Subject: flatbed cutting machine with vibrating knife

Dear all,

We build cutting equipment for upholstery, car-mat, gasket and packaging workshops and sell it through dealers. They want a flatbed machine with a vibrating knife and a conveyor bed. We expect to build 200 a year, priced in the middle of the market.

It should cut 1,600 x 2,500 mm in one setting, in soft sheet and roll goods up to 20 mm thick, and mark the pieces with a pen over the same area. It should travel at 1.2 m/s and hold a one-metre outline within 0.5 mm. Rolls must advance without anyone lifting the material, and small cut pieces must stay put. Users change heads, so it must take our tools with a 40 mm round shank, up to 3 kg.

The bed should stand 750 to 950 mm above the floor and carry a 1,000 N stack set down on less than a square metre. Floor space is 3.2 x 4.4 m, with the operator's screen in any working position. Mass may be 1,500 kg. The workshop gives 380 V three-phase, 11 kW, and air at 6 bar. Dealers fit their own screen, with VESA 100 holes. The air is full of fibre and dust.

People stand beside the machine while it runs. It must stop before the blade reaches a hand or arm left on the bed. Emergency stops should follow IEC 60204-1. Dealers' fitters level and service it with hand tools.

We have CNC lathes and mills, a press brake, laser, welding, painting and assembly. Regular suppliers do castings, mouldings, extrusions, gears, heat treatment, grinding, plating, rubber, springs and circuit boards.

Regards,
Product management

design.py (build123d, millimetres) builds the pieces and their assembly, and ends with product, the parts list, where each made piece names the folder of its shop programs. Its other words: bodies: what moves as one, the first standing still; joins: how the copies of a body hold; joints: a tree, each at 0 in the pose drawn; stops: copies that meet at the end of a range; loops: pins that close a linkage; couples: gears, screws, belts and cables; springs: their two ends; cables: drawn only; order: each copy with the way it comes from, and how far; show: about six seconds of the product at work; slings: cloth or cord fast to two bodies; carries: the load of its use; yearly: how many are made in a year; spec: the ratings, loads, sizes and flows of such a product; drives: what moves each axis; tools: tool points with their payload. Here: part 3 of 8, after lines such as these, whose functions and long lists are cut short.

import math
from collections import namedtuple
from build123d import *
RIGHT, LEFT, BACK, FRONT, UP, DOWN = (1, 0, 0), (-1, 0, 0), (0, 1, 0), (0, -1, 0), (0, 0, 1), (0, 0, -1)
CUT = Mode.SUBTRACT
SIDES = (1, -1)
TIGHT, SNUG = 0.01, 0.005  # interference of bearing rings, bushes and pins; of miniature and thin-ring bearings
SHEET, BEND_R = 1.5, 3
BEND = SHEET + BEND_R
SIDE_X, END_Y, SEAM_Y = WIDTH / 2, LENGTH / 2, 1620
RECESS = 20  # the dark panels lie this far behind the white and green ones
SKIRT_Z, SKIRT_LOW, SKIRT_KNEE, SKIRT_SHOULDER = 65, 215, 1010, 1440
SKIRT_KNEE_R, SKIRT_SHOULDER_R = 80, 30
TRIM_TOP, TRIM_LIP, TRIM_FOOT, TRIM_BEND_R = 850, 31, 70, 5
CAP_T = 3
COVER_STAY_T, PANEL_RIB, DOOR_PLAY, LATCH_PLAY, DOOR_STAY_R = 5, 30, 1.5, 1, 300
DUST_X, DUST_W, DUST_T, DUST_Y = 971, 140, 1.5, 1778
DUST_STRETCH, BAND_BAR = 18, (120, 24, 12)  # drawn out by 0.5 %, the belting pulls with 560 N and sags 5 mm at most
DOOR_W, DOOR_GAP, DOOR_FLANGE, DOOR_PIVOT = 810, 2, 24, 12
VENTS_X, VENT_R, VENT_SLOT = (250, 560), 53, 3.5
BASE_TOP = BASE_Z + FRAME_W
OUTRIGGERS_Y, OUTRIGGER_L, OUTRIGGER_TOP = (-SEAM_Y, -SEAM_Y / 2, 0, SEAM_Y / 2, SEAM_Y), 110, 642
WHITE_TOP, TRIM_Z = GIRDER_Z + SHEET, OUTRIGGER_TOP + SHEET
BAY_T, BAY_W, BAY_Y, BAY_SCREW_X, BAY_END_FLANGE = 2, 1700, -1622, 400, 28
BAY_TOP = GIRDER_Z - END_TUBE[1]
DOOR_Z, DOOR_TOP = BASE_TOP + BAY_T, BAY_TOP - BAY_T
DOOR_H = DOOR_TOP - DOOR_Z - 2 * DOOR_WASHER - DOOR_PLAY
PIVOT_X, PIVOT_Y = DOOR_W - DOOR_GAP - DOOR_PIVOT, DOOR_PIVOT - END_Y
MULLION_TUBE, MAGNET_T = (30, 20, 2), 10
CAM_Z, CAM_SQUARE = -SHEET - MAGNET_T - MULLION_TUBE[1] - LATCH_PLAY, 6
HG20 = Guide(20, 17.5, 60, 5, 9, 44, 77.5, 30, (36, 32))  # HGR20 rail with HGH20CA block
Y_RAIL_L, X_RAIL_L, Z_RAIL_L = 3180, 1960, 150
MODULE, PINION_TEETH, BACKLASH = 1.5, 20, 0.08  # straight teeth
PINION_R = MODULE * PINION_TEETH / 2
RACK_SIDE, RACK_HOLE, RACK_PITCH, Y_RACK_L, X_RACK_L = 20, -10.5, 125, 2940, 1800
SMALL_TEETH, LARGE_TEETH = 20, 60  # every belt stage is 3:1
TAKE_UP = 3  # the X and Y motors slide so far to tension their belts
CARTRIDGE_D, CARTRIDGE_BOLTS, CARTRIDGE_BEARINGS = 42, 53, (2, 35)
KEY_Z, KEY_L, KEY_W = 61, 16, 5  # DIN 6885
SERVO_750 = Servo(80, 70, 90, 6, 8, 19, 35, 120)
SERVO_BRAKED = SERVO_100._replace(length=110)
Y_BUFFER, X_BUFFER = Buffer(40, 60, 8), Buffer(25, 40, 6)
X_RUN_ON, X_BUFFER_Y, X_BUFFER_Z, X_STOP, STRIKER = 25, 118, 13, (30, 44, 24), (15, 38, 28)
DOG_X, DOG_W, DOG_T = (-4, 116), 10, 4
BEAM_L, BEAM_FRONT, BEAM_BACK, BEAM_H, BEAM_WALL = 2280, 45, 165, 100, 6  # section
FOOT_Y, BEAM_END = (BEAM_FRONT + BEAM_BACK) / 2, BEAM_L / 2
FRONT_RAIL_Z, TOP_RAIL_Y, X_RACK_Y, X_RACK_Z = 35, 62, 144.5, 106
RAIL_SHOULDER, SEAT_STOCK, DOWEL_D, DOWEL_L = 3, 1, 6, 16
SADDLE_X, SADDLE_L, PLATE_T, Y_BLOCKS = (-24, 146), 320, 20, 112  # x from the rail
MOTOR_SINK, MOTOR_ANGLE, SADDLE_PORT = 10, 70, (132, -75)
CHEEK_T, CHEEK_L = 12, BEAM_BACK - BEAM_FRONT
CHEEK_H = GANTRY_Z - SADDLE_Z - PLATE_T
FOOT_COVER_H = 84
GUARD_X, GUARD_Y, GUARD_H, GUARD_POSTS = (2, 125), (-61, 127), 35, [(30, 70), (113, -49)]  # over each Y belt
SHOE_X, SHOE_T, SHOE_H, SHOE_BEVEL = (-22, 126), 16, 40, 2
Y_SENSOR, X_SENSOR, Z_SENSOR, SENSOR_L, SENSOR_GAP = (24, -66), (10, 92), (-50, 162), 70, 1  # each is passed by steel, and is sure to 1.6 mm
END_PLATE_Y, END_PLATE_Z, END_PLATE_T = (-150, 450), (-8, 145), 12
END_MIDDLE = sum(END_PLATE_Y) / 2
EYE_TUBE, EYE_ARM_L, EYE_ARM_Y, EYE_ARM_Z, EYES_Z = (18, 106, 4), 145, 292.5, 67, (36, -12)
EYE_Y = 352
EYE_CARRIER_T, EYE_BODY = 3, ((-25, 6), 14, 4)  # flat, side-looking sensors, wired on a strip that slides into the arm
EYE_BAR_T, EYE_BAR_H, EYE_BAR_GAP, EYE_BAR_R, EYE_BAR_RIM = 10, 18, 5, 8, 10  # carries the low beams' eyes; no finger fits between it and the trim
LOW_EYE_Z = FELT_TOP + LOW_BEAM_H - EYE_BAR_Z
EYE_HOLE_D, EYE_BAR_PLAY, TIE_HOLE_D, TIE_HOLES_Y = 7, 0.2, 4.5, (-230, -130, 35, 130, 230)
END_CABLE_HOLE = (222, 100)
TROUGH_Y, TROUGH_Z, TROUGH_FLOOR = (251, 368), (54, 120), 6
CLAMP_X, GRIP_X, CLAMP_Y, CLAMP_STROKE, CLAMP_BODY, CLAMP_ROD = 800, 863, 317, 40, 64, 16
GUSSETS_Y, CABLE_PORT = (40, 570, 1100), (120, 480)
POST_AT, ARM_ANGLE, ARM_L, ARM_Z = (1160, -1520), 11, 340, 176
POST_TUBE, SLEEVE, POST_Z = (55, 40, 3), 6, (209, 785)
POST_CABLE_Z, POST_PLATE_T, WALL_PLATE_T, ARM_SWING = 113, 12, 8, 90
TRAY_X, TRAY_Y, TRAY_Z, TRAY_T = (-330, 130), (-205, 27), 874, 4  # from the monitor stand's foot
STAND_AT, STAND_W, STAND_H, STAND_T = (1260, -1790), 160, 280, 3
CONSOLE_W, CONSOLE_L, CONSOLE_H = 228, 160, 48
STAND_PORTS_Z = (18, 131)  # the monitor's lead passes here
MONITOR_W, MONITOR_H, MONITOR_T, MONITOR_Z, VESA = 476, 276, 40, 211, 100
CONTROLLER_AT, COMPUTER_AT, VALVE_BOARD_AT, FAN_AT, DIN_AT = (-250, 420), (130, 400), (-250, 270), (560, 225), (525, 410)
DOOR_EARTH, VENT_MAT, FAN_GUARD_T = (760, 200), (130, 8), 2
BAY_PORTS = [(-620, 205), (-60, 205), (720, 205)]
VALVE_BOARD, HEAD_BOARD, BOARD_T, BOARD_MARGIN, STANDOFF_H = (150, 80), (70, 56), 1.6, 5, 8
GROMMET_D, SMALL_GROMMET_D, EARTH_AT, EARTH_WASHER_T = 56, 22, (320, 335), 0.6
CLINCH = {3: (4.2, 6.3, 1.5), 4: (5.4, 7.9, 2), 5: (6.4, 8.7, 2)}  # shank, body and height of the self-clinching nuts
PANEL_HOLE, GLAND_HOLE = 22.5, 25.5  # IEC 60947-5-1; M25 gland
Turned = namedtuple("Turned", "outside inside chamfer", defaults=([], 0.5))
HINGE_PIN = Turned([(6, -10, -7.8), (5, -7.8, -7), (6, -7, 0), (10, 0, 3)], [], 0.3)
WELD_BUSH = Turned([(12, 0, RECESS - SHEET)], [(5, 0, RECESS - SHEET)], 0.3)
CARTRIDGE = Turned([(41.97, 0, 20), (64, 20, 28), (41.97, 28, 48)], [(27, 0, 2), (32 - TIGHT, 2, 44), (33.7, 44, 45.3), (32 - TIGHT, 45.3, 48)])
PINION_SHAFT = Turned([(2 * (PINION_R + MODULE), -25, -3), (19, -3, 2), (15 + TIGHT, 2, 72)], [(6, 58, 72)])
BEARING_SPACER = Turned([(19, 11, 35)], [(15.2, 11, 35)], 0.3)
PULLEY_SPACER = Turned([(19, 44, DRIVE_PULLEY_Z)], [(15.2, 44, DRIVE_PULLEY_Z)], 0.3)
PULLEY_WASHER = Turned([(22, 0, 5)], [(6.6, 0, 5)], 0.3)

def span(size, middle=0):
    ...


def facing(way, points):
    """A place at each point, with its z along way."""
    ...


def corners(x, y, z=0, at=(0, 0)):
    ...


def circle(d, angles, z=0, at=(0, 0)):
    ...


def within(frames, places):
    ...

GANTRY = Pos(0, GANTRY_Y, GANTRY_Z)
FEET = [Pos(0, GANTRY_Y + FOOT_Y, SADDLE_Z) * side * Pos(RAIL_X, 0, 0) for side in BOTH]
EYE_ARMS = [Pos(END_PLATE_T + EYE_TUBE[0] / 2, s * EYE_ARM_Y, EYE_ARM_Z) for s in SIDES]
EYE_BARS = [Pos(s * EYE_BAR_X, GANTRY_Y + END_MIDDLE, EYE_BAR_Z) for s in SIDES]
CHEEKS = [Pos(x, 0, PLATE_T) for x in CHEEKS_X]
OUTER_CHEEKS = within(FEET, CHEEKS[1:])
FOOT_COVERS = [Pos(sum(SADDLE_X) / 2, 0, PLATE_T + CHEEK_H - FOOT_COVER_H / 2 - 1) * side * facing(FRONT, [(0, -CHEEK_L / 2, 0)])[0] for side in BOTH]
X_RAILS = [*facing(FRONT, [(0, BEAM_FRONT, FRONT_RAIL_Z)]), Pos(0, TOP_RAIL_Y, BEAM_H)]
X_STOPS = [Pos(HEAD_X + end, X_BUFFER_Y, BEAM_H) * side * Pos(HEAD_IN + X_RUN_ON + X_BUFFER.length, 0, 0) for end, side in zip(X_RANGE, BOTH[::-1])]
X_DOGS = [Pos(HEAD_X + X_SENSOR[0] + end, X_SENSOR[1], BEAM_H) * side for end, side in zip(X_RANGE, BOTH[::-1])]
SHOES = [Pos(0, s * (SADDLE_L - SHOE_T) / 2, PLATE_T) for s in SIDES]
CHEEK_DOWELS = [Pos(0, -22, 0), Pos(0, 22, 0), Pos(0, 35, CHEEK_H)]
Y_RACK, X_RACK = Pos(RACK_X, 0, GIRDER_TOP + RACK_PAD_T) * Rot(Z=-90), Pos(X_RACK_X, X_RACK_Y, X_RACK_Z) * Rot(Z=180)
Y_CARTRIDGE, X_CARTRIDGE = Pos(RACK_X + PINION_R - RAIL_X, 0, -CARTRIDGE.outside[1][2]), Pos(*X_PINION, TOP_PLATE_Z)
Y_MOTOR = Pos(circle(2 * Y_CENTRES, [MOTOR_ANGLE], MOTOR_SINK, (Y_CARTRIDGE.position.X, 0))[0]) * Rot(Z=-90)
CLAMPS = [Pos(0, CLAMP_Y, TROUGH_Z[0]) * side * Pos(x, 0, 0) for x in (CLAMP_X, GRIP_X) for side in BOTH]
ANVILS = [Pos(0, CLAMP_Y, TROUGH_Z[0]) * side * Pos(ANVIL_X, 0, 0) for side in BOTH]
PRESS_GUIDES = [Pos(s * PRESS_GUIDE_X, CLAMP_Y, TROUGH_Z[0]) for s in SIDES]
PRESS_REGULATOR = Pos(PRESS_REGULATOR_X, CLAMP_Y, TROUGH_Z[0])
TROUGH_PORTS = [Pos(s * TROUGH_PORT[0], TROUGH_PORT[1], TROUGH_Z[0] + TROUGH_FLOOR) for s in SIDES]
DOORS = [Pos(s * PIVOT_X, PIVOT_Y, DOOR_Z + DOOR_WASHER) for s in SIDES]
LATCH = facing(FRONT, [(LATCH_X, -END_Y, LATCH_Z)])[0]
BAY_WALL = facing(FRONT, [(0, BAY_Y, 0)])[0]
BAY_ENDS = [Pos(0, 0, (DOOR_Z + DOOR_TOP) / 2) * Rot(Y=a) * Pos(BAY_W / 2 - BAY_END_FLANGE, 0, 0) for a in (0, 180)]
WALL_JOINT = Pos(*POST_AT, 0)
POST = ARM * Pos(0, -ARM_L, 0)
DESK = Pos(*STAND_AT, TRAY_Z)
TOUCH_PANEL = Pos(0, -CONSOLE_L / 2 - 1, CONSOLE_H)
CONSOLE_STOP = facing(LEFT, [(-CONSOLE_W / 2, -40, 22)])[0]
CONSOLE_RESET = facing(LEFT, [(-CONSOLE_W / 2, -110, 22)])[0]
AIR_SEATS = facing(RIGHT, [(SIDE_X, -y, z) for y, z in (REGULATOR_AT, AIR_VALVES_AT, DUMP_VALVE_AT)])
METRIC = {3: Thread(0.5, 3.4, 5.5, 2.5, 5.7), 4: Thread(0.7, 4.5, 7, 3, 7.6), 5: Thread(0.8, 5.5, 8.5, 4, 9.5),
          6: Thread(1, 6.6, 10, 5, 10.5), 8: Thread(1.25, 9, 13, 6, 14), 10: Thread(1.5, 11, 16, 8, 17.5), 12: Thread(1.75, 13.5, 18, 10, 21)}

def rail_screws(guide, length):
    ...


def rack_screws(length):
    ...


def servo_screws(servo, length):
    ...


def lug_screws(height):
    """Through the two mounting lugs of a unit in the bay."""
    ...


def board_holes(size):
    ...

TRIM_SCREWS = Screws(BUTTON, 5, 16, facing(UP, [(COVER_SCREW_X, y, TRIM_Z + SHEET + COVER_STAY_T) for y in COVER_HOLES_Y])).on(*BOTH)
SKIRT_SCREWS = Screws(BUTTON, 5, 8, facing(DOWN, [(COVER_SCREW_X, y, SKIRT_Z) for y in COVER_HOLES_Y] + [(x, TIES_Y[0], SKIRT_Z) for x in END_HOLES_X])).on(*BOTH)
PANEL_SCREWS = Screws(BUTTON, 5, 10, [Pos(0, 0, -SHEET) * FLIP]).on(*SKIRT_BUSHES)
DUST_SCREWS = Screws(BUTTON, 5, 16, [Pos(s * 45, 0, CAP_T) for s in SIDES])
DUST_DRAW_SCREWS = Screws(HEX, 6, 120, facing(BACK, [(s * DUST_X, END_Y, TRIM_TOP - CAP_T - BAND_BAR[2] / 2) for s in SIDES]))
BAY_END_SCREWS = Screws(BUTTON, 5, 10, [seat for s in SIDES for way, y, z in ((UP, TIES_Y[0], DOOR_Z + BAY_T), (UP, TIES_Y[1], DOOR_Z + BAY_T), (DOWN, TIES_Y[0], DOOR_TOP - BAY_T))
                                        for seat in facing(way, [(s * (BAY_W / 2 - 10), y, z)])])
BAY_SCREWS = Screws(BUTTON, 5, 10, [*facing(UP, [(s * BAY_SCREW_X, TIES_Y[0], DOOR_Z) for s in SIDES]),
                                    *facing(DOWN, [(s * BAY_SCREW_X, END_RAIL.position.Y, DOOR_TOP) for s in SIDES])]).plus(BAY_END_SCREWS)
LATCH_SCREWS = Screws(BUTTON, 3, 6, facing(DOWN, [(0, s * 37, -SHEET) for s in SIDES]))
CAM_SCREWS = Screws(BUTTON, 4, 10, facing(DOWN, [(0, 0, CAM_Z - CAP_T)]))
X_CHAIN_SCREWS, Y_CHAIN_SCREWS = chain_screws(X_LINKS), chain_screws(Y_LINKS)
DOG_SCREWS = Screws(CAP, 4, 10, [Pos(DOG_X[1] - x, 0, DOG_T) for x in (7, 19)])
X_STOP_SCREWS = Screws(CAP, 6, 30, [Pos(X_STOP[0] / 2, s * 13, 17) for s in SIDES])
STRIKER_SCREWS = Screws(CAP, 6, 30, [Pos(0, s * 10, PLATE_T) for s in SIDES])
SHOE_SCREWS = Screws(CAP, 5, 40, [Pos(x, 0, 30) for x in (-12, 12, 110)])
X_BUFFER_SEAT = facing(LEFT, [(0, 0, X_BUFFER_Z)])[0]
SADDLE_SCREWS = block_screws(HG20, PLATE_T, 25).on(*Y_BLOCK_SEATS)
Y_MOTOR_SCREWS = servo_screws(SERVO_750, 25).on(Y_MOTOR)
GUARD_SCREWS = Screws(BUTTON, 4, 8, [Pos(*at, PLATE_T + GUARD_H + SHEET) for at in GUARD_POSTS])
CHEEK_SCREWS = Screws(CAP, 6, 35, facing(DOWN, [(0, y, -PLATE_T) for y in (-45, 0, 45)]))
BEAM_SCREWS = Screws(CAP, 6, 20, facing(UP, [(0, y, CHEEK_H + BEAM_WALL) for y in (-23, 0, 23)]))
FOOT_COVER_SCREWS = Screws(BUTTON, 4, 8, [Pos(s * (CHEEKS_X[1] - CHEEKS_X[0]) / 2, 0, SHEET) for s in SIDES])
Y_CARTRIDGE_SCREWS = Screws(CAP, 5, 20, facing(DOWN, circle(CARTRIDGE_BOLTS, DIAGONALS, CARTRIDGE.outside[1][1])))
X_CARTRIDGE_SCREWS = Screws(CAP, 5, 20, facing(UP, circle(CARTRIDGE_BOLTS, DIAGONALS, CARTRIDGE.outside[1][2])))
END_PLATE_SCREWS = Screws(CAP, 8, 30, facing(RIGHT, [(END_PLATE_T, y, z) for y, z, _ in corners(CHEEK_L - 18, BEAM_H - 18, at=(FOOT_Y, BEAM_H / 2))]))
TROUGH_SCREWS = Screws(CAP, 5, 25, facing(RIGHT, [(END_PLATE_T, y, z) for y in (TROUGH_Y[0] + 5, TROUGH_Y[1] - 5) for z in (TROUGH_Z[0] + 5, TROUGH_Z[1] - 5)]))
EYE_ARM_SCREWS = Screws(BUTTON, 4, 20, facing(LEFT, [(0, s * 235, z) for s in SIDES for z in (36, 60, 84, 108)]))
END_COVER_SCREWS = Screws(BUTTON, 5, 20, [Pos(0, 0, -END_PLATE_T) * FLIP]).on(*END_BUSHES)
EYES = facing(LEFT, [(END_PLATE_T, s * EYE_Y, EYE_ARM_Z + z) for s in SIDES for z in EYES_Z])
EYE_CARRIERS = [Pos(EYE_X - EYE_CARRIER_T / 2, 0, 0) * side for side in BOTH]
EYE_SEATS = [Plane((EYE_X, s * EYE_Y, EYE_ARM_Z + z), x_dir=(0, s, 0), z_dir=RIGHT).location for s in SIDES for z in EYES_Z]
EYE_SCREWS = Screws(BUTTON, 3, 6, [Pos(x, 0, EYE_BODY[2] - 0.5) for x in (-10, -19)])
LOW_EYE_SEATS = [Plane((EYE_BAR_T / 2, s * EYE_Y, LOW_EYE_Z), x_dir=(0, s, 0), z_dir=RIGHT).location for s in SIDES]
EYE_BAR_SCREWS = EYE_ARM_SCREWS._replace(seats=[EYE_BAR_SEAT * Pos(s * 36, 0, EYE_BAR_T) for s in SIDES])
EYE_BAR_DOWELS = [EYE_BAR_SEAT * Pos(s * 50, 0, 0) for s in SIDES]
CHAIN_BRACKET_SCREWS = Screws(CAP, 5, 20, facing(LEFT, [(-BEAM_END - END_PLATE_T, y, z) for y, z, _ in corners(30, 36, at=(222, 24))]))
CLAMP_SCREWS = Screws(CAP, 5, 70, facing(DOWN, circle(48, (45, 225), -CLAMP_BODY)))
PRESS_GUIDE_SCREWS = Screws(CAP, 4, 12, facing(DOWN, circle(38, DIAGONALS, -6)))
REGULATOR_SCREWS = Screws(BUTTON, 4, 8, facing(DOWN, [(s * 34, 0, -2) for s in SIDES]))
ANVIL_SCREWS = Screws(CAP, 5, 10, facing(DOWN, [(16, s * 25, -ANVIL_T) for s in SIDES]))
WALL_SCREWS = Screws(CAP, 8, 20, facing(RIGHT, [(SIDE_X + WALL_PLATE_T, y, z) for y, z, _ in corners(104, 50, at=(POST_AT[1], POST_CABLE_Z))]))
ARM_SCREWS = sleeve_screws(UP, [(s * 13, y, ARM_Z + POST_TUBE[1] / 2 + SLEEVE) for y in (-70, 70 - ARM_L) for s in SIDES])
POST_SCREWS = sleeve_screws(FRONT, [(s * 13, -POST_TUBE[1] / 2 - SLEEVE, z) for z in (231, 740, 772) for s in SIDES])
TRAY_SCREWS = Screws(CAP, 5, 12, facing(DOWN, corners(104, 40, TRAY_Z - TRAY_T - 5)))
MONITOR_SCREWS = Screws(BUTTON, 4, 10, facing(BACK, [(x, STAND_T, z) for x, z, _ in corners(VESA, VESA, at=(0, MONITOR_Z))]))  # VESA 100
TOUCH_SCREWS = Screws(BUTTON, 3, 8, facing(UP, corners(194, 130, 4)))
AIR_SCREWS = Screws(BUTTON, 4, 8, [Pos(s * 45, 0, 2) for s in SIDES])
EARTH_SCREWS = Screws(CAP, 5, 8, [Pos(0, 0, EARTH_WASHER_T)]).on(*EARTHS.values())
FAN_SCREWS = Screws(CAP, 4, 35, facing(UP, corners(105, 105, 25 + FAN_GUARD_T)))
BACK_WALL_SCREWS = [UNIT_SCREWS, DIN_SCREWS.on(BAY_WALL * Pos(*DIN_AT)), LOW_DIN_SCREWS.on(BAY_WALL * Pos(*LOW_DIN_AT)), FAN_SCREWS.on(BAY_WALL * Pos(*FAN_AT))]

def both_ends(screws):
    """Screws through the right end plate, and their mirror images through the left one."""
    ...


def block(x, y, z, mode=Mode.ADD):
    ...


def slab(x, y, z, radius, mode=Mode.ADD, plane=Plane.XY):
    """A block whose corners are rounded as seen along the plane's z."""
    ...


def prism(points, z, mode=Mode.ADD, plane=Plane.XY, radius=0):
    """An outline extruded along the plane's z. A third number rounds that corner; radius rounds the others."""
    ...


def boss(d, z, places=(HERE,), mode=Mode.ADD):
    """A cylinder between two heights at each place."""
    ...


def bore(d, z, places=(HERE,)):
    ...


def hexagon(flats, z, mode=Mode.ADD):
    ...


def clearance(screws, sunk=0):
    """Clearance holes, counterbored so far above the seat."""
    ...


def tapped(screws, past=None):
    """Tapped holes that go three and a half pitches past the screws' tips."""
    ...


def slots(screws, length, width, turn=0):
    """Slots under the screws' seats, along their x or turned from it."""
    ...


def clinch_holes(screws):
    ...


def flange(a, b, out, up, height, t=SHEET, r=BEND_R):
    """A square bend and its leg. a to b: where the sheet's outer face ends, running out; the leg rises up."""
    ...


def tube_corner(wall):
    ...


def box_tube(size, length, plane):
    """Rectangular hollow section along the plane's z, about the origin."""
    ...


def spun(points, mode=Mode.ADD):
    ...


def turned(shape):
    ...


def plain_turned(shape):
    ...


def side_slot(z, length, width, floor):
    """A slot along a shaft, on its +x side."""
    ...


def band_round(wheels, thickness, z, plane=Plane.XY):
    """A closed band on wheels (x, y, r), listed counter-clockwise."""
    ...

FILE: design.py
def side_panel():
    x = SIDE_X - RECESS
    block((x - SHEET, x), span(2 * SEAM_Y), (170, TRIM_Z))
    for y in OUTRIGGERS_Y:  # a tab lies on each outrigger
        a, b = max(y - 40, -SEAM_Y), min(y + 40, SEAM_Y)
        block((x - SHEET, x), (a - 2, b + 2), (TRIM_Z - BEND, TRIM_Z), CUT)
        flange((x, a, TRIM_Z - BEND), (x, b, TRIM_Z - BEND), UP, LEFT, TRIM_FOOT - RECESS)
    clearance(TRIM_SCREWS)
    clearance(PANEL_SCREWS)


def make_right_panel():
    with BuildPart() as panel:
        side_panel()
    return panel.part


def make_left_panel():
    with BuildPart() as panel:
        side_panel()
        bore(GROMMET_D, (-SHEET, 0), facing(RIGHT, [(SIDE_X - RECESS, -CABLE_PORT[0], CABLE_PORT[1])]))
    return panel.part


def skirt_edge(drop):
    """The skirt's upper edge (y, z, radius) from the seam to the middle, lowered by drop."""
    shift = drop * math.tan(math.atan2(WHITE_TOP - SKIRT_LOW, SKIRT_SHOULDER - SKIRT_KNEE) / 2)
    return [(SEAM_Y - 1, WHITE_TOP - drop, 0), (SKIRT_SHOULDER + shift, WHITE_TOP - drop, SKIRT_SHOULDER_R - drop),
            (SKIRT_KNEE + shift, SKIRT_LOW - drop, SKIRT_KNEE_R + drop), (1, SKIRT_LOW - drop, 0)]


def skirt(way):
    root = SKIRT_Z + BEND
    prism([(way * y, z, r) for y, z, r in [*skirt_edge(0), (1, root, 0), (SEAM_Y - 1, root, 0)]], (SIDE_X - SHEET, SIDE_X), plane=Plane.YZ)
    flange((SIDE_X, way, root), (SIDE_X, way * (SEAM_Y - 1), root), DOWN, LEFT, TRIM_FOOT)
    clearance(SKIRT_SCREWS)


def make_skirt():
    with BuildPart() as panel:
        skirt(1)
    return panel.part


def make_post_skirt():
    with BuildPart() as panel:
        skirt(-1)
        clearance(WALL_SCREWS)
        bore(30, (-SHEET, 0), facing(RIGHT, [(SIDE_X, POST_AT[1], POST_CABLE_Z)]))
    return panel.part


def make_air_skirt():
    with BuildPart() as panel:
        skirt(-1)
        clinch_holes(AIR_SCREWS.on(*AIR_SEATS))
    return panel.part


def make_skirt_ledge():
    with BuildPart() as ledge:
        prism(skirt_edge(0) + skirt_edge(SHEET)[::-1], span(RECESS - SHEET), plane=Plane.YZ)
    return ledge.part


def make_weld_bush():
    return plain_turned(WELD_BUSH)


def make_dust_band():
    with BuildPart() as band:
        block(span(DUST_W), span(2 * DUST_Y + 24), (0, DUST_T))
        clearance(DUST_SCREWS.on(*[Pos(0, s * DUST_Y, 0) for s in SIDES]))
    return band.part


def make_band_clamp():
    with BuildPart() as strip:
        slab(span(DUST_W), span(24), (0, CAP_T), 3)
        clearance(DUST_SCREWS)
    return strip.part


def make_band_bar():
    """The clamp's nut bar, under the corner cap. The front ones are welded on; a screw draws each rear one back until the band is taut."""
    (wide, long, high), top = BAND_BAR, -DUST_T - CAP_T
    with BuildPart() as bar:
        block(span(wide), span(long), (top - high, top))
        tapped(DUST_SCREWS, past=high)
        bore(DUST_DRAW_SCREWS.d, span(long), facing(BACK, [(0, 0, top - high / 2)]))
    return bar.part


# ---------------------------------------------------------------- doors and electrical bay
def snowflake():
    with BuildSketch() as arm:
        with Locations(((VENT_R + 6) / 2, 0)):
            SlotOverall(VENT_R - 6, VENT_SLOT)
        for root, length in ((22, 15), (37, 13)):
            with Locations(*[Pos(root, 0) * Rot(Z=s * 45) * Pos(length / 2 + 0.5, 0) for s in SIDES]):
                SlotOverall(length, VENT_SLOT)
    with BuildSketch() as flake:
        with PolarLocations(0, 6, 90):
            add(arm.sketch)
    return flake.sketch


def door(side):
    """About its hinge line, standing on z = 0."""
    hinge, middle, face = side * DOOR_PIVOT, -side * PIVOT_X, -DOOR_PIVOT
    block((hinge, middle + side), (face, face + SHEET), (0, DOOR_H))
    for z, way in ((0, -1), (DOOR_H, 1)):
        block((hinge, middle + side * 18), (face, face + SHEET), (z, z - way * BEND), CUT)
        flange((hinge, face, z - way * BEND), (middle + side * 20, face, z - way * BEND), (0, 0, way), BACK, DOOR_FLANGE)
    bore(6.3, (0, DOOR_H))
    bore(4, (0, SHEET), [(-side * DOOR_STAY_R, 4)])  # for the stay wire
    flake = snowflake()
    with BuildSketch(Plane.XZ.offset(DOOR_PIVOT), mode=Mode.PRIVATE) as vents:
        with Locations(*[(middle + side * x, DOOR_H / 2) for x in VENTS_X]):
            add(flake)
    extrude(vents.sketch, amount=SHEET, dir=BACK, mode=CUT)


def make_right_door():
    with BuildPart() as leaf:
        door(1)
        with Locations(DOORS[0].inverse() * LATCH):
            Box(22.4, 56.4, 2 * SHEET, mode=CUT)
        clearance(LATCH_SCREWS.on(LATCH).seen_from(DOORS[0]))
    return leaf.part


def make_left_door():
    with BuildPart() as leaf:
        door(-1)
    return leaf.part


def make_door_tab():
    with BuildPart() as tab:  # lies behind the right door, so that one lock keeps both shut
        slab((-28, 12), span(40), (-CAP_T, 0), 4, plane=Plane.XZ)
    return tab.part


def make_hinge_pin():
    return plain_turned(HINGE_PIN)


def make_latch():
    with BuildPart() as case:
        slab(span(28), span(88), (0, 7), 4)
        block(span(22), span(56), (-22, 0))
        bore(10.1, (-22, 7))
        tapped(LATCH_SCREWS)
    return case.part


def make_latch_handle():
    with BuildPart() as handle:
        slab(span(18), span(72), (7.1, 13), 4)
        boss(10, (CAM_Z, 8))
        block(span(CAM_SQUARE), span(CAM_SQUARE), (CAM_Z - CAP_T + 0.3, CAM_Z))
        tapped(CAM_SCREWS)
    return handle.part


def make_latch_cam():
    with BuildPart() as cam:
        slab((-32, 8), span(16), (CAM_Z - CAP_T, CAM_Z), 4)
        block(span(CAM_SQUARE + 0.2), span(CAM_SQUARE + 0.2), (CAM_Z - CAP_T, CAM_Z), CUT)
    return cam.part

def make_bay():
    t, r, back = BAY_T, 4, BAY_Y + BAY_T
    with BuildPart() as bay:
        block(span(BAY_W), (BAY_Y, back), (BASE_TOP + t + r, BAY_TOP - t - r))
        for z, way in ((BASE_TOP + t + r, DOWN), (BAY_TOP - t - r, UP)):
            flange((-BAY_W / 2, back, z), (BAY_W / 2, back, z), way, FRONT, END_Y + back - SHEET - 0.5, t, r)
        bore(6.3, (BASE_TOP, BAY_TOP), [(s * PIVOT_X, PIVOT_Y) for s in SIDES])
        clearance(BAY_SCREWS)
        for screws in (EARTH_SCREWS, *BACK_WALL_SCREWS):
            clinch_holes(screws)
        bore(CLINCH[3][0], (-t, 0), [BAY_WALL * Pos(*VALVE_BOARD_AT) * Pos(p) for p in board_holes(VALVE_BOARD)])
        bore(GROMMET_D, (-t, 0), [BAY_WALL * Pos(*p) for p in BAY_PORTS])
        bore(112, (-t, 0), [BAY_WALL * Pos(*FAN_AT)])
    return bay.part


def make_bay_end():
    t, r, front = BAY_T, 4, SHEET + 0.5 - END_Y
    knee = (DOOR_TOP - DOOR_Z) / 2 - t - r
    with BuildPart() as end:  # shuts the bay against the base
        block((0, t), (front, BAY_Y), span(2 * knee - 4))
        block((0, t), (front, BAY_Y - r), span(2 * knee))
        for s in SIDES:
            flange((0, front, s * knee), (0, BAY_Y - r, s * knee), (0, 0, s), RIGHT, BAY_END_FLANGE, t, r)
        for place in BAY_ENDS:
            clearance(BAY_END_SCREWS.seen_from(place))
    return end.part


def make_vent_mat():
    side, thick = VENT_MAT
    with BuildPart() as mat:  # the fan draws room air in through these, and blows it out into the base
        slab(span(side), span(side), (0, thick), 5)
        slab(span(side - 16), span(side - 16), (thick - 2, thick), 3, CUT)
    return mat.part


def make_mullion():
    with BuildPart() as post:
        box_tube(MULLION_TUBE, DOOR_TOP - DOOR_Z, Plane.XY)
        bore(3.4, (0, MULLION_TUBE[1]), facing(BACK, [(0, 0, 100)]))  # weld vent
    return post.part


def bay_unit(size):
    wide, high, deep = size
    with BuildPart() as unit:
        slab(span(wide), span(high), (0, deep), 3)
        block(span(min(wide - 8, 60)), span(high + 28), (0, 2))  # mounting lugs
        with Locations((0, 0, deep)), GridLocations(0, high / 4, 1, 3):  # plugs
            Box(wide * 0.5, high / 6, 16)
        clearance(lug_screws(high))
    return unit.part


def din_rail(length, screws):
    half = [(13.5, 0), (13.5, 6.5), (17.5, 6.5), (17.5, 7.5), (12.5, 7.5), (12.5, 1)]  # EN 60715, 35 x 7.5
    with BuildPart() as rail:
        prism(half + [(-y, z) for y, z in half[::-1]], span(length), plane=Plane.YZ)
        clearance(screws)
    return rail.part


def din_unit(size):
    wide, high, deep = size
    with BuildPart() as unit:
        block(span(wide), span(high), (4, deep * 0.75))
        block(span(wide), span(high * 0.55), (4, deep))
        block(span(wide), span(35), (6.5, 7.5), CUT)  # its foot hooks behind the rail's lips
        block(span(wide), span(33.8), (4, 6.5), CUT)
    return unit.part


def make_fan():
    with BuildPart() as fan:
        slab(span(120), span(120), (0, 25), 6)
        bore(114, (0, 25))
        boss(44, (2, 23))
        with Locations((0, 0, 12)), PolarLocations(39, 7):
            Box(38, 24, 1.5, rotation=(35, 0, 0))
        clearance(FAN_SCREWS)
    return fan.part


def make_fan_guard():
    with BuildPart() as guard:
        with BuildSketch():
            RectangleRounded(120, 120, 6)
            for r in range(56, 16, -8):
                Circle(r, mode=CUT)
                Circle(r - 6)
            Rectangle(116, 3)
            Rectangle(3, 116)
        extrude(amount=FAN_GUARD_T)
        clearance(FAN_SCREWS)
    return guard.part


def board(size):
    with BuildPart() as laminate:
        block(span(size[0]), span(size[1]), (0, BOARD_T))
        bore(3.2, (0, BOARD_T), board_holes(size))
    return laminate.part


def make_valve_board():
    return board(VALVE_BOARD)


def make_head_board():
    return board(HEAD_BOARD)


def standoff(d, height):
    with BuildPart() as post:
        hexagon(METRIC[d].head, (0, height))
        boss(d, (-2 * d, 0))
        bore(d, (height - 2 * d, height))
    return post.part


def grommet(hole):
    return plain_turned(Turned([(hole + 0.4, -7, 0), (hole + 7, 0, 3)], [(hole - 4, -7, 3)]))


def make_stop_button():
    with BuildPart() as button:
        spun([(0, -30), (11, -30), (11, 0), (14.5, 0), (14.5, 8), (9, 8), (9, 14), (15, 14), (15, 21), (10, 25), (0, 26)])
    return button.part


def make_reset_button():
    return plain_turned(Turned([(22, -30, 0), (29, 0, 8), (21, 8, 11)]))


def make_main_switch():
    with BuildPart() as switch:
        boss(22, (-40, 0))
        slab(span(64), span(64), (0, 6), 5)
        boss(46, (6, 16))
        slab(span(12), span(54), (16, 32), 4)
    return switch.part


def gland(thread, cable):
    with BuildPart() as body:
        boss(thread, (-8, 0))
        hexagon(thread + 3, (0, 3.5))
        spun([(0, 3.5), (thread / 2, 3.5), (thread / 2, 5.5), (thread / 2 + 2.4, 5.5), (thread / 2 + 2.4, 16), (thread / 2, 22), (0, 22)])
        bore(cable, (-8, 22))
    return body.part


def make_knife_plug():
    return plain_turned(Turned([(22, -12, 0), (26, 0, 3), (19, 3, 14), (14, 14, 30)]))


def panel_nut(d):
    with BuildPart() as ring:
        hexagon(d + 4, (-SHEET - 4, -SHEET))
        bore(d, (-SHEET - 4, -SHEET))
    return ring.part


def make_air_regulator():
    uprights = facing(BACK, [(s * 21, 0, 28) for s in SIDES])
    with BuildPart() as unit:
        slab(span(106), span(24), (0, 2), 3)
        slab(span(78), span(40), (2, 50), 5)
        boss(34, (-125, -20), uprights)  # filter and oiler bowls
        boss(10, (-138, -125), uprights)
        boss(30, (20, 60), uprights[:1])  # knob
        boss(16, (20, 42), uprights[1:])
        boss(38, (50, 68), [(19, 0)])  # gauge
        clearance(AIR_SCREWS)
    return unit.part


def make_air_valves():
    with BuildPart() as bank:
        slab(span(106), span(24), (0, 2), 3)
        block(span(72), span(56), (2, 24))
        for s in SIDES:
            block(span(22, s * 16), (-60, 30), (24, 56))
        clearance(AIR_SCREWS)
    return bank.part


def make_dump_valve():
    with BuildPart() as valve:
        slab(span(106), span(24), (0, 2), 3)
        slab(span(50), span(36), (2, 32), 3)
        block(span(24), (18, 48), (4, 28))  # solenoid
        boss(14, (18, 44), facing(FRONT, [(0, 0, 17)]))  # exhaust silencer
        clearance(AIR_SCREWS)
    return valve.part


# ---------------------------------------------------------------- monitor post
SLEEVE_W, SLEEVE_H = POST_TUBE[0] + 2 * SLEEVE, POST_TUBE[1] + 2 * SLEEVE
ARM_SEAT, SWIVEL_Z, ELBOW_TOP = 45, ARM_Z - 32, POST_Z[0] + 45
STOP_PEG_R = 36


def make_wall_joint():
    wall = SIDE_X - POST_AT[0]
    with BuildPart() as joint:
        slab(span(124), (70, 185), (wall, wall + WALL_PLATE_T), 8, plane=Plane.YZ)
        block((wall, 0), span(64), (80, SWIVEL_Z))
        spun([(0, 69), (34, 69), (42, 77), (42, SWIVEL_Z), (0, SWIVEL_Z)])
        bore(60, (85, SWIVEL_Z))
        with BuildSketch(Plane.XY.offset(SWIVEL_Z)):  # the stop peg's track
            SlotArc(Edge.make_circle(STOP_PEG_R, start_angle=ARM_ANGLE, end_angle=ARM_ANGLE + ARM_SWING), 5.1)
        extrude(amount=5, dir=DOWN, mode=CUT)
        bore(30, (wall, 0), facing(RIGHT, [(0, 0, POST_CABLE_Z)]))
        clearance(WALL_SCREWS.seen_from(WALL_JOINT))
    return joint.part


def arm_sleeve(way):
    slab(span(SLEEVE_W), span(SLEEVE_H, ARM_Z), (0, way * 90), 8, plane=Plane.XZ)
    slab(span(POST_TUBE[0] + 0.4), span(POST_TUBE[1] + 0.4, ARM_Z + 0.2), (way * ARM_SEAT, way * 90), 4, CUT, Plane.XZ)
    slab(span(40), span(32, ARM_Z), (-way * 12, way * ARM_SEAT), 4, CUT, Plane.XZ)


def post_pocket(z):
    slab(span(POST_TUBE[0] + 0.4), span(POST_TUBE[1] + 0.4, -0.2), z, 4, CUT)


def make_wall_joint_head():
    with BuildPart() as head:
        spun([(0, SWIVEL_Z), (42, SWIVEL_Z), (42, ARM_Z + 28), (35, ARM_Z + 36), (0, ARM_Z + 36)])
        arm_sleeve(1)
        boss(59.9, (SWIVEL_Z - 15, SWIVEL_Z))
        boss(5, (SWIVEL_Z - 4, SWIVEL_Z), [(STOP_PEG_R, 0)])
        bore(50, (SWIVEL_Z - 15, ARM_Z + 18))
        tapped(ARM_SCREWS)
    return head.part


def make_post_elbow():
    low = ARM_Z - SLEEVE_H / 2 - 12
    with BuildPart() as elbow:
        prism([(-SLEEVE_H / 2, ELBOW_TOP), (-SLEEVE_H / 2, low, 28), (40, low, 10), (SLEEVE_H / 2 + 22, ARM_Z), (SLEEVE_H / 2, ELBOW_TOP - 30), (SLEEVE_H / 2, ELBOW_TOP)],
              span(SLEEVE_W + 1), plane=Plane.YZ)
        fillet([edge for face in elbow.faces().filter_by(Axis.X) for edge in face.edges() if edge.center().Z < ELBOW_TOP - 1], SLEEVE)
        arm_sleeve(-1)
        post_pocket((POST_Z[0], ELBOW_TOP))
        slab(span(42), span(32), (ARM_Z - 12, POST_Z[0]), 4, CUT)
        bore(8, (-2, 0), facing(FRONT, [(0, -SLEEVE_H / 2, ARM_Z)]))
        tapped(ARM_SCREWS.on(Pos(0, ARM_L, 0)))
        tapped(POST_SCREWS)
    return elbow.part


def make_post_coupling():
    top = TRAY_Z - TRAY_T
    with BuildPart() as coupling:
        slab(span(SLEEVE_W), span(SLEEVE_H), (728, 800), 8)
        spun([(0, 795), (42, 795), (44, 801), (42, 807), (45, 827), (45, top - 5), (0, top - 5)])
        slab(span(120), span(56), (top - 5, top), 8)
        post_pocket((728, POST_Z[1]))
        bore(30, (POST_Z[1], top))
        tapped(POST_SCREWS)
        clearance(TRAY_SCREWS)
    return coupling.part


def make_arm_tube():
    with BuildPart() as tube:
        box_tube(POST_TUBE, ARM_L - 2 * ARM_SEAT, Plane.XZ)
    return tube.part


def make_post_tube():
    with BuildPart() as tube:
        box_tube(POST_TUBE, POST_Z[1] - POST_Z[0], Plane.XY)
    return tube.part


def make_keyboard_tray():
    (x0, x1), front, back = TRAY_X, TRAY_Y[0] + 2 * TRAY_T, TRAY_Y[1]
    with BuildPart() as tray:
        prism([(x0, front), (x1, front), (x1, back, 35), (x0, back, 35)], (-TRAY_T, 0))
        flange((x0, front, -TRAY_T), (x1, front, -TRAY_T), FRONT, UP, 19, TRAY_T, TRAY_T)
        clinch_holes(TRAY_SCREWS.on(POST).seen_from(DESK))
        bore(30, (0, TRAY_Z), [DESK.inverse() * POST])  # cable way
    return tray.part


def make_console():
    x, y = CONSOLE_W / 2 - BEND, CONSOLE_L / 2 - BEND
    with BuildPart() as box:
        block((-x, x), (-y, y), (-SHEET, 0))
        for s in SIDES:
            flange((s * x, -y, 0), (s * x, y, 0), (s, 0, 0), DOWN, CONSOLE_H)
            flange((-x, s * y, 0), (x, s * y, 0), (0, s, 0), DOWN, CONSOLE_H)
            block(span(CONSOLE_W - 2 * SHEET), (s * (y + BEND_R), s * (y + BEND)), (-CONSOLE_H, -BEND - 1))
            block((s * (x + BEND_R), s * (x + BEND)), span(CONSOLE_L - 2 * SHEET - 0.6), (-CONSOLE_H, -BEND - 1))
        block(span(176), span(116), (-SHEET, 0), CUT)
        clinch_holes(TOUCH_SCREWS)
        bore(PANEL_HOLE, (-SHEET, 0), within([TOUCH_PANEL.inverse()], [CONSOLE_STOP, CONSOLE_RESET]))
        bore(SMALL_GROMMET_D, (-SHEET, 0), facing(BACK, [(0, CONSOLE_L / 2, STAND_PORTS_Z[0] - CONSOLE_H)]))
    return box.part


def make_touch_panel():
    with BuildPart() as panel:
        slab(span(208), span(144), (0, 4), 6)
        block(span(150), span(114), (-12, 0))
        block(span(172), span(108), (3.4, 4), CUT)
        clearance(TOUCH_SCREWS)
    return panel.part


def make_monitor_stand():
    x = STAND_W / 2 - STAND_T - BEND_R
    with BuildPart() as stand:
        block((-x, x), (0, STAND_T), (0, STAND_H))
        for s in SIDES:
            flange((s * x, 0, 0), (s * x, 0, STAND_H), (s, 0, 0), BACK, 25, STAND_T)
        clearance(MONITOR_SCREWS)
        bore(SMALL_GROMMET_D, (0, STAND_T), facing(BACK, [(0, 0, z) for z in STAND_PORTS_Z]))
    return stand.part


def make_monitor():
    with BuildPart() as monitor:
        slab(span(MONITOR_W), span(MONITOR_H), (MONITOR_T - 18, MONITOR_T), 6, plane=Plane.XZ)
        with BuildSketch(Plane.XZ.offset(MONITOR_T - 18)):
            RectangleRounded(MONITOR_W - 40, MONITOR_H - 30, 20)
        with BuildSketch(Plane.XZ):
            RectangleRounded(300, 200, 20)
        loft()
        block(span(MONITOR_W - 30), (-MONITOR_T, 2 - MONITOR_T), span(MONITOR_H - 32, 2), CUT)  # screen
        tapped(MONITOR_SCREWS.on(Pos(0, 0, -MONITOR_Z)))
    return monitor.part


# ---------------------------------------------------------------- guides, racks and belt stages
def rail_section(guide, play=0.0):
    w, h = guide.width / 2 + play, guide.height
    half = [(w, 0), (w, 0.42 * h + play), (0.8 * w, 0.54 * h + play), (0.8 * w, 0.66 * h - play), (w, 0.78 * h - play), (w, h + play)]
    return half + [(-y, z) for y, z in half[::-1]]


def guide_rail(guide, length):
    with BuildPart() as rail:
        prism(rail_section(guide), span(length), plane=Plane.YZ)
        clearance(rail_screws(guide, length), sunk=guide.height)
    return rail.part


def guide_block(guide):
    with BuildPart() as runner:
        block(span(guide.block_l * 0.68), span(guide.block_w), (4, guide.block_h))
        block(span(guide.block_l), span(guide.block_w - 1), (4, guide.block_h - 0.6))  # end caps and wipers
        prism(rail_section(guide, 0.03), span(guide.block_l), CUT, Plane.YZ)
        bore(guide.screw, (-guide.screw - 1.5, 0), corners(*guide.holes, guide.block_h))
    return runner.part


def rack(length):
    """Along x, its pitch line on y = 0, a gap in the middle."""
    pitch, slope = math.pi * MODULE, math.tan(math.radians(20))
    mouth, root, count = pitch / 4 + MODULE * slope, pitch / 4 - 1.25 * MODULE * slope, int(length / 2 / pitch - 0.5)
    gap = ((-mouth, MODULE), (-root, -1.25 * MODULE), (root, -1.25 * MODULE), (mouth, MODULE))
    teeth = [(k * pitch + x, y) for k in range(-count, count + 1) for x, y in gap]
    ends = [(length / 2, MODULE), (length / 2, MODULE - RACK_SIDE), (-length / 2, MODULE - RACK_SIDE), (-length / 2, MODULE)]
    with BuildPart() as bar:
        extrude(Face(Wire.make_polygon(teeth + ends)), amount=RACK_SIDE, dir=UP)
        clearance(rack_screws(length), sunk=RACK_SIDE)
    return bar.part


def buffer(size):
    return plain_turned(Turned([(size.stud, -10, 0), (size.d, 0, size.length)], [], 1))


def make_x_stop():
    with BuildPart() as stop:
        block((0, X_STOP[0]), span(X_STOP[1]), (0, X_STOP[2]))
        bore(X_BUFFER.stud, (-14, 0), [X_BUFFER_SEAT])
        clearance(X_STOP_SCREWS, sunk=X_STOP[2])
    return stop.part


def make_striker():
    with BuildPart() as striker:
        block(span(STRIKER[0]), span(STRIKER[1]), (-STRIKER[2], 0))
        tapped(STRIKER_SCREWS)
    return striker.part


def make_limit_dog():
    with BuildPart() as dog:
        block(DOG_X, span(DOG_W), (0, DOG_T))
        clearance(DOG_SCREWS)
    return dog.part


def make_cartridge():
    with BuildPart() as housing:
        turned(CARTRIDGE)
        clearance(X_CARTRIDGE_SCREWS)
    return housing.part


def make_pinion_shaft():
    base, root, (tip_d, z0, z1) = PINION_R * math.cos(math.radians(20)), PINION_R - 1.25 * MODULE, PINION_SHAFT.outside[0]
    involute = lambda r: math.degrees(math.sqrt((r / base) ** 2 - 1) - math.acos(base / r))
    half = lambda r: 90 / PINION_TEETH - math.degrees(BACKLASH / 2 / PINION_R) + involute(PINION_R) - involute(max(r, base))
    flank = lambda k, s: [circle(2 * r, [360 * k / PINION_TEETH + s * half(r)])[0] for r in (root, base, (base + PINION_R) / 2, PINION_R + 0.4, tip_d / 2)]
    with BuildPart() as shaft:
        turned(PINION_SHAFT._replace(outside=[(19, z0, PINION_SHAFT.outside[1][2]), PINION_SHAFT.outside[2]]))
        with BuildSketch(Plane.XY.offset(z0)):
            with BuildLine():
                for k in range(PINION_TEETH):
                    rising, falling = flank(k, -1), flank(k, 1)
                    for side in (rising, falling):
                        Line(*side[:2])
                        Spline(*side[1:])
                    RadiusArc(rising[-1], falling[-1], -tip_d / 2)
                    RadiusArc(falling[0], flank(k + 1, -1)[0], -root)
            make_face()
        extrude(amount=z1 - z0, dir=UP)
        side_slot(KEY_Z, KEY_L, KEY_W, 4.5)
    return shaft.part


def make_key():
    with BuildPart() as key:
        with BuildSketch(Plane.YZ.offset(4.5)):
            SlotOverall(KEY_L, KEY_W, rotation=90)
        extrude(amount=KEY_W)
    return key.part


def make_bearing_spacer():
    return plain_turned(BEARING_SPACER)


def make_pulley_spacer():
    return plain_turned(PULLEY_SPACER)


def make_pulley_washer():
    return plain_turned(PULLEY_WASHER)


def pulley_radius(teeth, pitch):
    """Over the tips of an HTD pulley."""
    return teeth * pitch / (2 * math.pi) - 0.12 * pitch


def key_width(shaft):
    return 3 if shaft < 10 else 5 if shaft < 17 else 6  # DIN 6885


def pulley(teeth, pitch, width, hole, screws=None, keyed=True):
    radius = pulley_radius(teeth, pitch)
    with BuildPart() as wheel:
        with BuildSketch():
            Circle(radius)
            with PolarLocations(radius - 0.1 * pitch, teeth):
                Circle(0.28 * pitch, mode=CUT)
        extrude(amount=width)
        if teeth < LARGE_TEETH:  # flanges guide the belt
            boss(2 * radius + 5, (0, 1.5))
            boss(2 * radius + 5, (width - 1.5, width))
        bore(hole, (0, width))
        if keyed:
            block((0, hole / 2 + 0.45 * key_width(hole)), span(key_width(hole)), (0, width), CUT)
        if screws:
            bore(screws.d, (-screws.length - 1, 10), screws.seats)
    return wheel.part


def timing_belt(pitch, centres, width, pulley_w, teeth=(SMALL_TEETH, LARGE_TEETH)):
    with BuildPart() as belt:
        band_round([(0, 0, pulley_radius(teeth[1], pitch)), (centres, 0, pulley_radius(teeth[0], pitch))], 0.3 * pitch, span(width, pulley_w / 2))
    return belt.part


def servo_plugs(servo):
    """Where the power and the encoder lead plug in."""
    return [(servo.flange / 2 + 8, 0, -0.55 * servo.length), (servo.flange / 2 + 8, 0, 12 - servo.length)]


def servo_case(servo):
    w = servo.flange
    with BuildPart() as case:
        slab(span(w), span(w), (-servo.length, 0), 2)
        with Locations(*corners(w, w, -servo.lug - servo.length / 2)):  # room for the screws
            relief = w - servo.bolts * math.sqrt(0.5) + METRIC[servo.screw].head + 2
            Box(relief, relief, servo.length, mode=CUT)
        boss(servo.pilot, (0, 2.5))
        for x, _, z in servo_plugs(servo):
            block((0, x), span(14), span(14, z))
        bore(servo.shaft + 0.1, (-12, 2.5))
        bore(w / 2 + 1, (-0.6 * servo.length - 0.5, -11.5))
        clearance(servo_screws(servo, servo.lug))
    return case.part


def servo_rotor(servo):
    key = key_width(servo.shaft)
    with BuildPart() as rotor:
        boss(servo.flange / 2, (-0.6 * servo.length, -12))
        boss(servo.shaft, (-12, servo.reach))
        if servo is not SERVO_BRAKED:
            block((0, servo.shaft / 2 + 0.4 * key), span(key), (0.4 * servo.reach, servo.reach - 2))
    return rotor.part


def make_home_sensor():
    with BuildPart() as sensor:
        boss(8, (0, SENSOR_L))
    return sensor.part


# ---------------------------------------------------------------- gantry
MOTOR_SLOT = (METRIC[6].clearance + TAKE_UP, METRIC[6].clearance)


def make_saddle():
    x, y, _ = Y_MOTOR.position
    with BuildPart() as saddle:
        slab(SADDLE_X, span(SADDLE_L), (0, PLATE_T), 4)
        slab(span(SERVO_750.flange + 4, x), span(SERVO_750.flange + 4 + TAKE_UP, y), (0, MOTOR_SINK), 7, CUT)
        bore(SERVO_750.pilot + TAKE_UP + 1, (0, PLATE_T), [(x, y)])
        bore(GUARD_SCREWS.d, (PLATE_T - 11, PLATE_T), GUARD_POSTS)
        bore(CARTRIDGE_D, (0, 60), [Y_CARTRIDGE])
        bore(8, (0, PLATE_T), [Y_SENSOR])
        bore(22, (0, PLATE_T), [SADDLE_PORT])
        clearance(SADDLE_SCREWS)
        clearance(CHEEK_SCREWS.on(*CHEEKS))
        bore(DOWEL_D + 2 * TIGHT, (-PLATE_T, 0), within(CHEEKS, CHEEK_DOWELS[:2]))
        tapped(SHOE_SCREWS.on(*SHOES))
        tapped(Y_CARTRIDGE_SCREWS.on(Y_CARTRIDGE), past=PLATE_T)
        slots(Y_MOTOR_SCREWS, *MOTOR_SLOT)
    return saddle.part


def make_belt_guard():
    """Covers the Y belt. Its wall at the motor's end clears the screw heads."""
    (x0, x1), (y0, y1) = ((low + BEND, high - BEND) for low, high in (GUARD_X, GUARD_Y))
    top = PLATE_T + GUARD_H + SHEET
    with BuildPart() as guard:
        block((x0, x1), (y0, y1), (top - SHEET, top))
        for x, y, s in ((x1, y1, 1), (x0, y0, -1)):
            flange((x, y0, top), (x, y1, top), (s, 0, 0), DOWN, GUARD_H + 1)
            flange((x0, y, top), (x1, y, top), (0, s, 0), DOWN, GUARD_H - 6 if s > 0 else GUARD_H + 1)
        clearance(GUARD_SCREWS)
    return guard.part


def make_band_shoe():
    """Carries the dust band clear over the saddle, and meets the buffer together with the saddle's end."""
    with BuildPart() as shoe:
        block(SHOE_X, span(SHOE_T), (0, SHOE_H))
        chamfer(shoe.edges().group_by(Axis.Z)[-1], SHOE_BEVEL)
        clearance(SHOE_SCREWS, sunk=SHOE_H)
    return shoe.part


def make_cheek():
    with BuildPart() as cheek:
        block(span(CHEEK_T), span(CHEEK_L), (0, CHEEK_H))
        tapped(CHEEK_SCREWS)
        tapped(BEAM_SCREWS)
        bore(DOWEL_D - TIGHT, span(DOWEL_L + 2), CHEEK_DOWELS)
        tapped(FOOT_COVER_SCREWS.on(*FOOT_COVERS).seen_from(CHEEKS[0]))
        tapped(EYE_BAR_SCREWS)  # all four cheeks are alike; the outer ones carry the eye bars
        bore(DOWEL_D - TIGHT, (-CHEEK_T, 0), EYE_BAR_DOWELS)
    return cheek.part


def make_foot_cover():
    with BuildPart() as cover:
        slab(span(SADDLE_X[1] - SADDLE_X[0]), span(FOOT_COVER_H), (0, SHEET), 2)
        clearance(FOOT_COVER_SCREWS)
    return cover.part


def beam_section(stock=0):
    """Outline and hollow (y, z): thick under the rack and both rails, which lie against shoulders, with a screw boss in each corner. stock lies on the faces that are milled."""
    a, b, h, w = BEAM_FRONT, BEAM_BACK, BEAM_H, BEAM_WALL
    top, front, lip = TOP_RAIL_Y + HG20.width / 2, span(HG20.width, FRONT_RAIL_Z), RAIL_SHOULDER
    outline = [(a, -stock), (b, -stock), (b, X_RACK_Z + stock), (b - 17, X_RACK_Z + stock), (b - 17, h),
               (top + lip, h), (top + lip, h + lip), (top - stock, h + lip), (top - stock, h + stock), (a + 1, h + stock), (a + 1, front[1] + 2),
               (a - stock, front[1] + 2), (a - stock, front[0] + stock), (a - lip, front[0] + stock), (a - lip, front[0] - lip), (a, front[0] - lip)]
    hollow = [(a + 16, w), (b - 16, w), (b - 16, 16), (b - w, 20), (b - w, h - 20), (b - 16, h - 16), (b - 16, h - w), (a + 26, h - w), (a + 26, h - 17),
              (a + w, h - 17), (a + w, FRONT_RAIL_Z + 14), (a + 12, FRONT_RAIL_Z + 10), (a + 12, 20), (a + 16, 16)]
    return outline, hollow


def make_beam():
    outline, hollow = beam_section()
    feet = BEAM_SCREWS.on(*within(FEET, CHEEKS)).seen_from(GANTRY)
    with BuildPart() as beam:  # both rail seats, their shoulders and the rack seat are milled in one set-up
        prism(outline, span(BEAM_L), plane=Plane.YZ)
        prism(hollow, span(BEAM_L), CUT, Plane.YZ)
        for screws in (rail_screws(HG20, X_RAIL_L).on(*X_RAILS), rack_screws(X_RACK_L).on(X_RACK), both_ends(END_PLATE_SCREWS), DOG_SCREWS.on(*X_DOGS), X_STOP_SCREWS.on(*X_STOPS)):
            tapped(screws)
        bore(DOWEL_D + 2 * TIGHT, (0, BEAM_WALL), within([GANTRY.inverse()], within(FEET, within(CHEEKS, CHEEK_DOWELS[2:]))))
        clearance(feet)
        bore(12, (1, BEAM_H), feet.seats)  # the driver's way in
    return beam.part


def end_plate():
    slab(END_PLATE_Y, END_PLATE_Z, (0, END_PLATE_T), 10, plane=Plane.YZ)
    for screws in (END_PLATE_SCREWS, TROUGH_SCREWS, EYE_ARM_SCREWS.on(Pos(0, END_MIDDLE, 0)), END_COVER_SCREWS.on(Pos(0, END_MIDDLE, 0))):
        clearance(screws)
    bore(24, (0, END_PLATE_T), facing(RIGHT, [(0, *END_CABLE_HOLE)]))


def make_end_plate():
    with BuildPart() as plate:
        end_plate()
        clearance(CHAIN_BRACKET_SCREWS.on(Pos(BEAM_END + END_PLATE_T, 0, 0)))
    return plate.part


def make_end_cover():
    x, half, (z0, z1) = END_PLATE_T + RECESS, END_PLATE_Y[1] - END_MIDDLE - 10, END_PLATE_Z
    with BuildPart() as cover:
        block((x - SHEET, x), (-half, half), (z0 + BEND, z1 - BEND))
        for z, way in ((z0 + BEND, DOWN), (z1 - BEND, UP)):
            flange((x, -half, z), (x, half, z), way, LEFT, RECESS)
    return cover.part


def sensor_arm(place):
    with BuildPart() as arm:
        box_tube(EYE_TUBE, EYE_ARM_L, Plane.XZ)
        clearance(EYE_ARM_SCREWS.seen_from(place))
        bore(8, (-5, 0), within([place.inverse()], EYES))
    return arm.part


def make_sensor_arm():
    return sensor_arm(EYE_ARMS[0])


def make_mirrored_sensor_arm():
    return sensor_arm(EYE_ARMS[1])


def make_sensor_arm_cap():
    with BuildPart() as cap:
        slab(span(EYE_TUBE[0]), span(EYE_TUBE[1]), span(CAP_T), tube_corner(EYE_TUBE[2]), plane=Plane.XZ)
    return cap.part

def make_eye_carrier():
    with BuildPart() as strip:  # also the nut plate of the arm's screws
        slab(span(EYE_ARM_L - 4, EYE_ARM_Y), span(EYE_TUBE[1] - 13, EYE_ARM_Z), span(EYE_CARRIER_T), 3, plane=Plane.YZ)
        bore(EYE_HOLE_D, span(EYE_CARRIER_T), facing(RIGHT, [(0, EYE_Y, EYE_ARM_Z + z) for z in EYES_Z]))
        tapped(EYE_ARM_SCREWS.seen_from(EYE_CARRIERS[0]))
        tapped(EYE_SCREWS.on(*EYE_SEATS).seen_from(EYE_CARRIERS[0]))
    return strip.part


def make_eye_bar():
    """Runs low along the dust band, with a round-nosed head at each end. An eye on the outer face looks through each head."""
    nose, top, tail = EYE_Y + EYE_BAR_RIM, LOW_EYE_Z + EYE_BAR_RIM, EYE_Y + EYE_BODY[0][0]
    half = [(nose, 0, 2), (nose, top), (tail, top), (tail - top + EYE_BAR_H, EYE_BAR_H)]
    cheek = EYE_BARS[0].inverse() * OUTER_CHEEKS[0]
    with BuildPart() as bar:
        prism(half + [(-y, *rest) for y, *rest in half[::-1]], span(EYE_BAR_T), plane=Plane.YZ, radius=EYE_BAR_R)
        bore(EYE_HOLE_D, (-EYE_BAR_T, 0), LOW_EYE_SEATS)
        tapped(EYE_SCREWS.on(*LOW_EYE_SEATS), past=EYE_BAR_T)
        clearance(EYE_BAR_SCREWS.on(cheek))
        bore(DOWEL_D + EYE_BAR_PLAY, (0, EYE_BAR_T), within([cheek], EYE_BAR_DOWELS))
        bore(TIE_HOLE_D, span(EYE_BAR_T), facing(RIGHT, [(0, y, EYE_BAR_H / 2) for y in TIE_HOLES_Y]))  # cable ties hold the eyes' leads on its top
    return bar.part


def make_safety_eye():
    long, wide, thick = EYE_BODY
    with BuildPart() as eye:
        slab(long, span(wide), (0, thick), 2)
        boss(6, (-2.5, 0))  # lens
        clearance(EYE_SCREWS, sunk=1)
    return eye.part


def make_eye_window():
    with BuildPart() as window:
        spun([(0, -3.5), (3.95, -3.5), (3.95, 0), (6, 0), (6, 2), (3, 3.5), (0, 4)])
    return window.part


def trough_section():
    (a, b), (z0, z1) = TROUGH_Y, TROUGH_Z
    wall = [(0, z0), (0, z1), (10, z1), (10, z1 - 10), (5, z1 - 14), (5, z0 + 14), (10, z0 + 10), (10, z0 + TROUGH_FLOOR)]
    return [(a + y, z) for y, z in wall[::-1]] + [(b - y, z) for y, z in wall]


def make_chain_trough():
    with BuildPart() as trough:
        prism(trough_section(), span(BEAM_L), plane=Plane.YZ)
        for screws in (both_ends(TROUGH_SCREWS), CLAMP_SCREWS.on(*CLAMPS), ANVIL_SCREWS.on(*ANVILS), X_CHAIN_SCREWS.seen_from(GANTRY), EARTH_SCREWS.seen_from(GANTRY),
                       PRESS_GUIDE_SCREWS.on(*PRESS_GUIDES), REGULATOR_SCREWS.on(PRESS_REGULATOR)):
            tapped(screws)
        bore(GROMMET_D, (-TROUGH_FLOOR, 0), TROUGH_PORTS)
    return trough.part


def make_clamp_cylinder():
    with BuildPart() as body:
        slab(span(45), span(45), (-CLAMP_BODY, 0), 5)
        bore(CLAMP_ROD + 0.1, (-CLAMP_BODY, -5))
        bore(32.1, (-CLAMP_BODY + 8, -5))
        clearance(CLAMP_SCREWS)
    return body.part
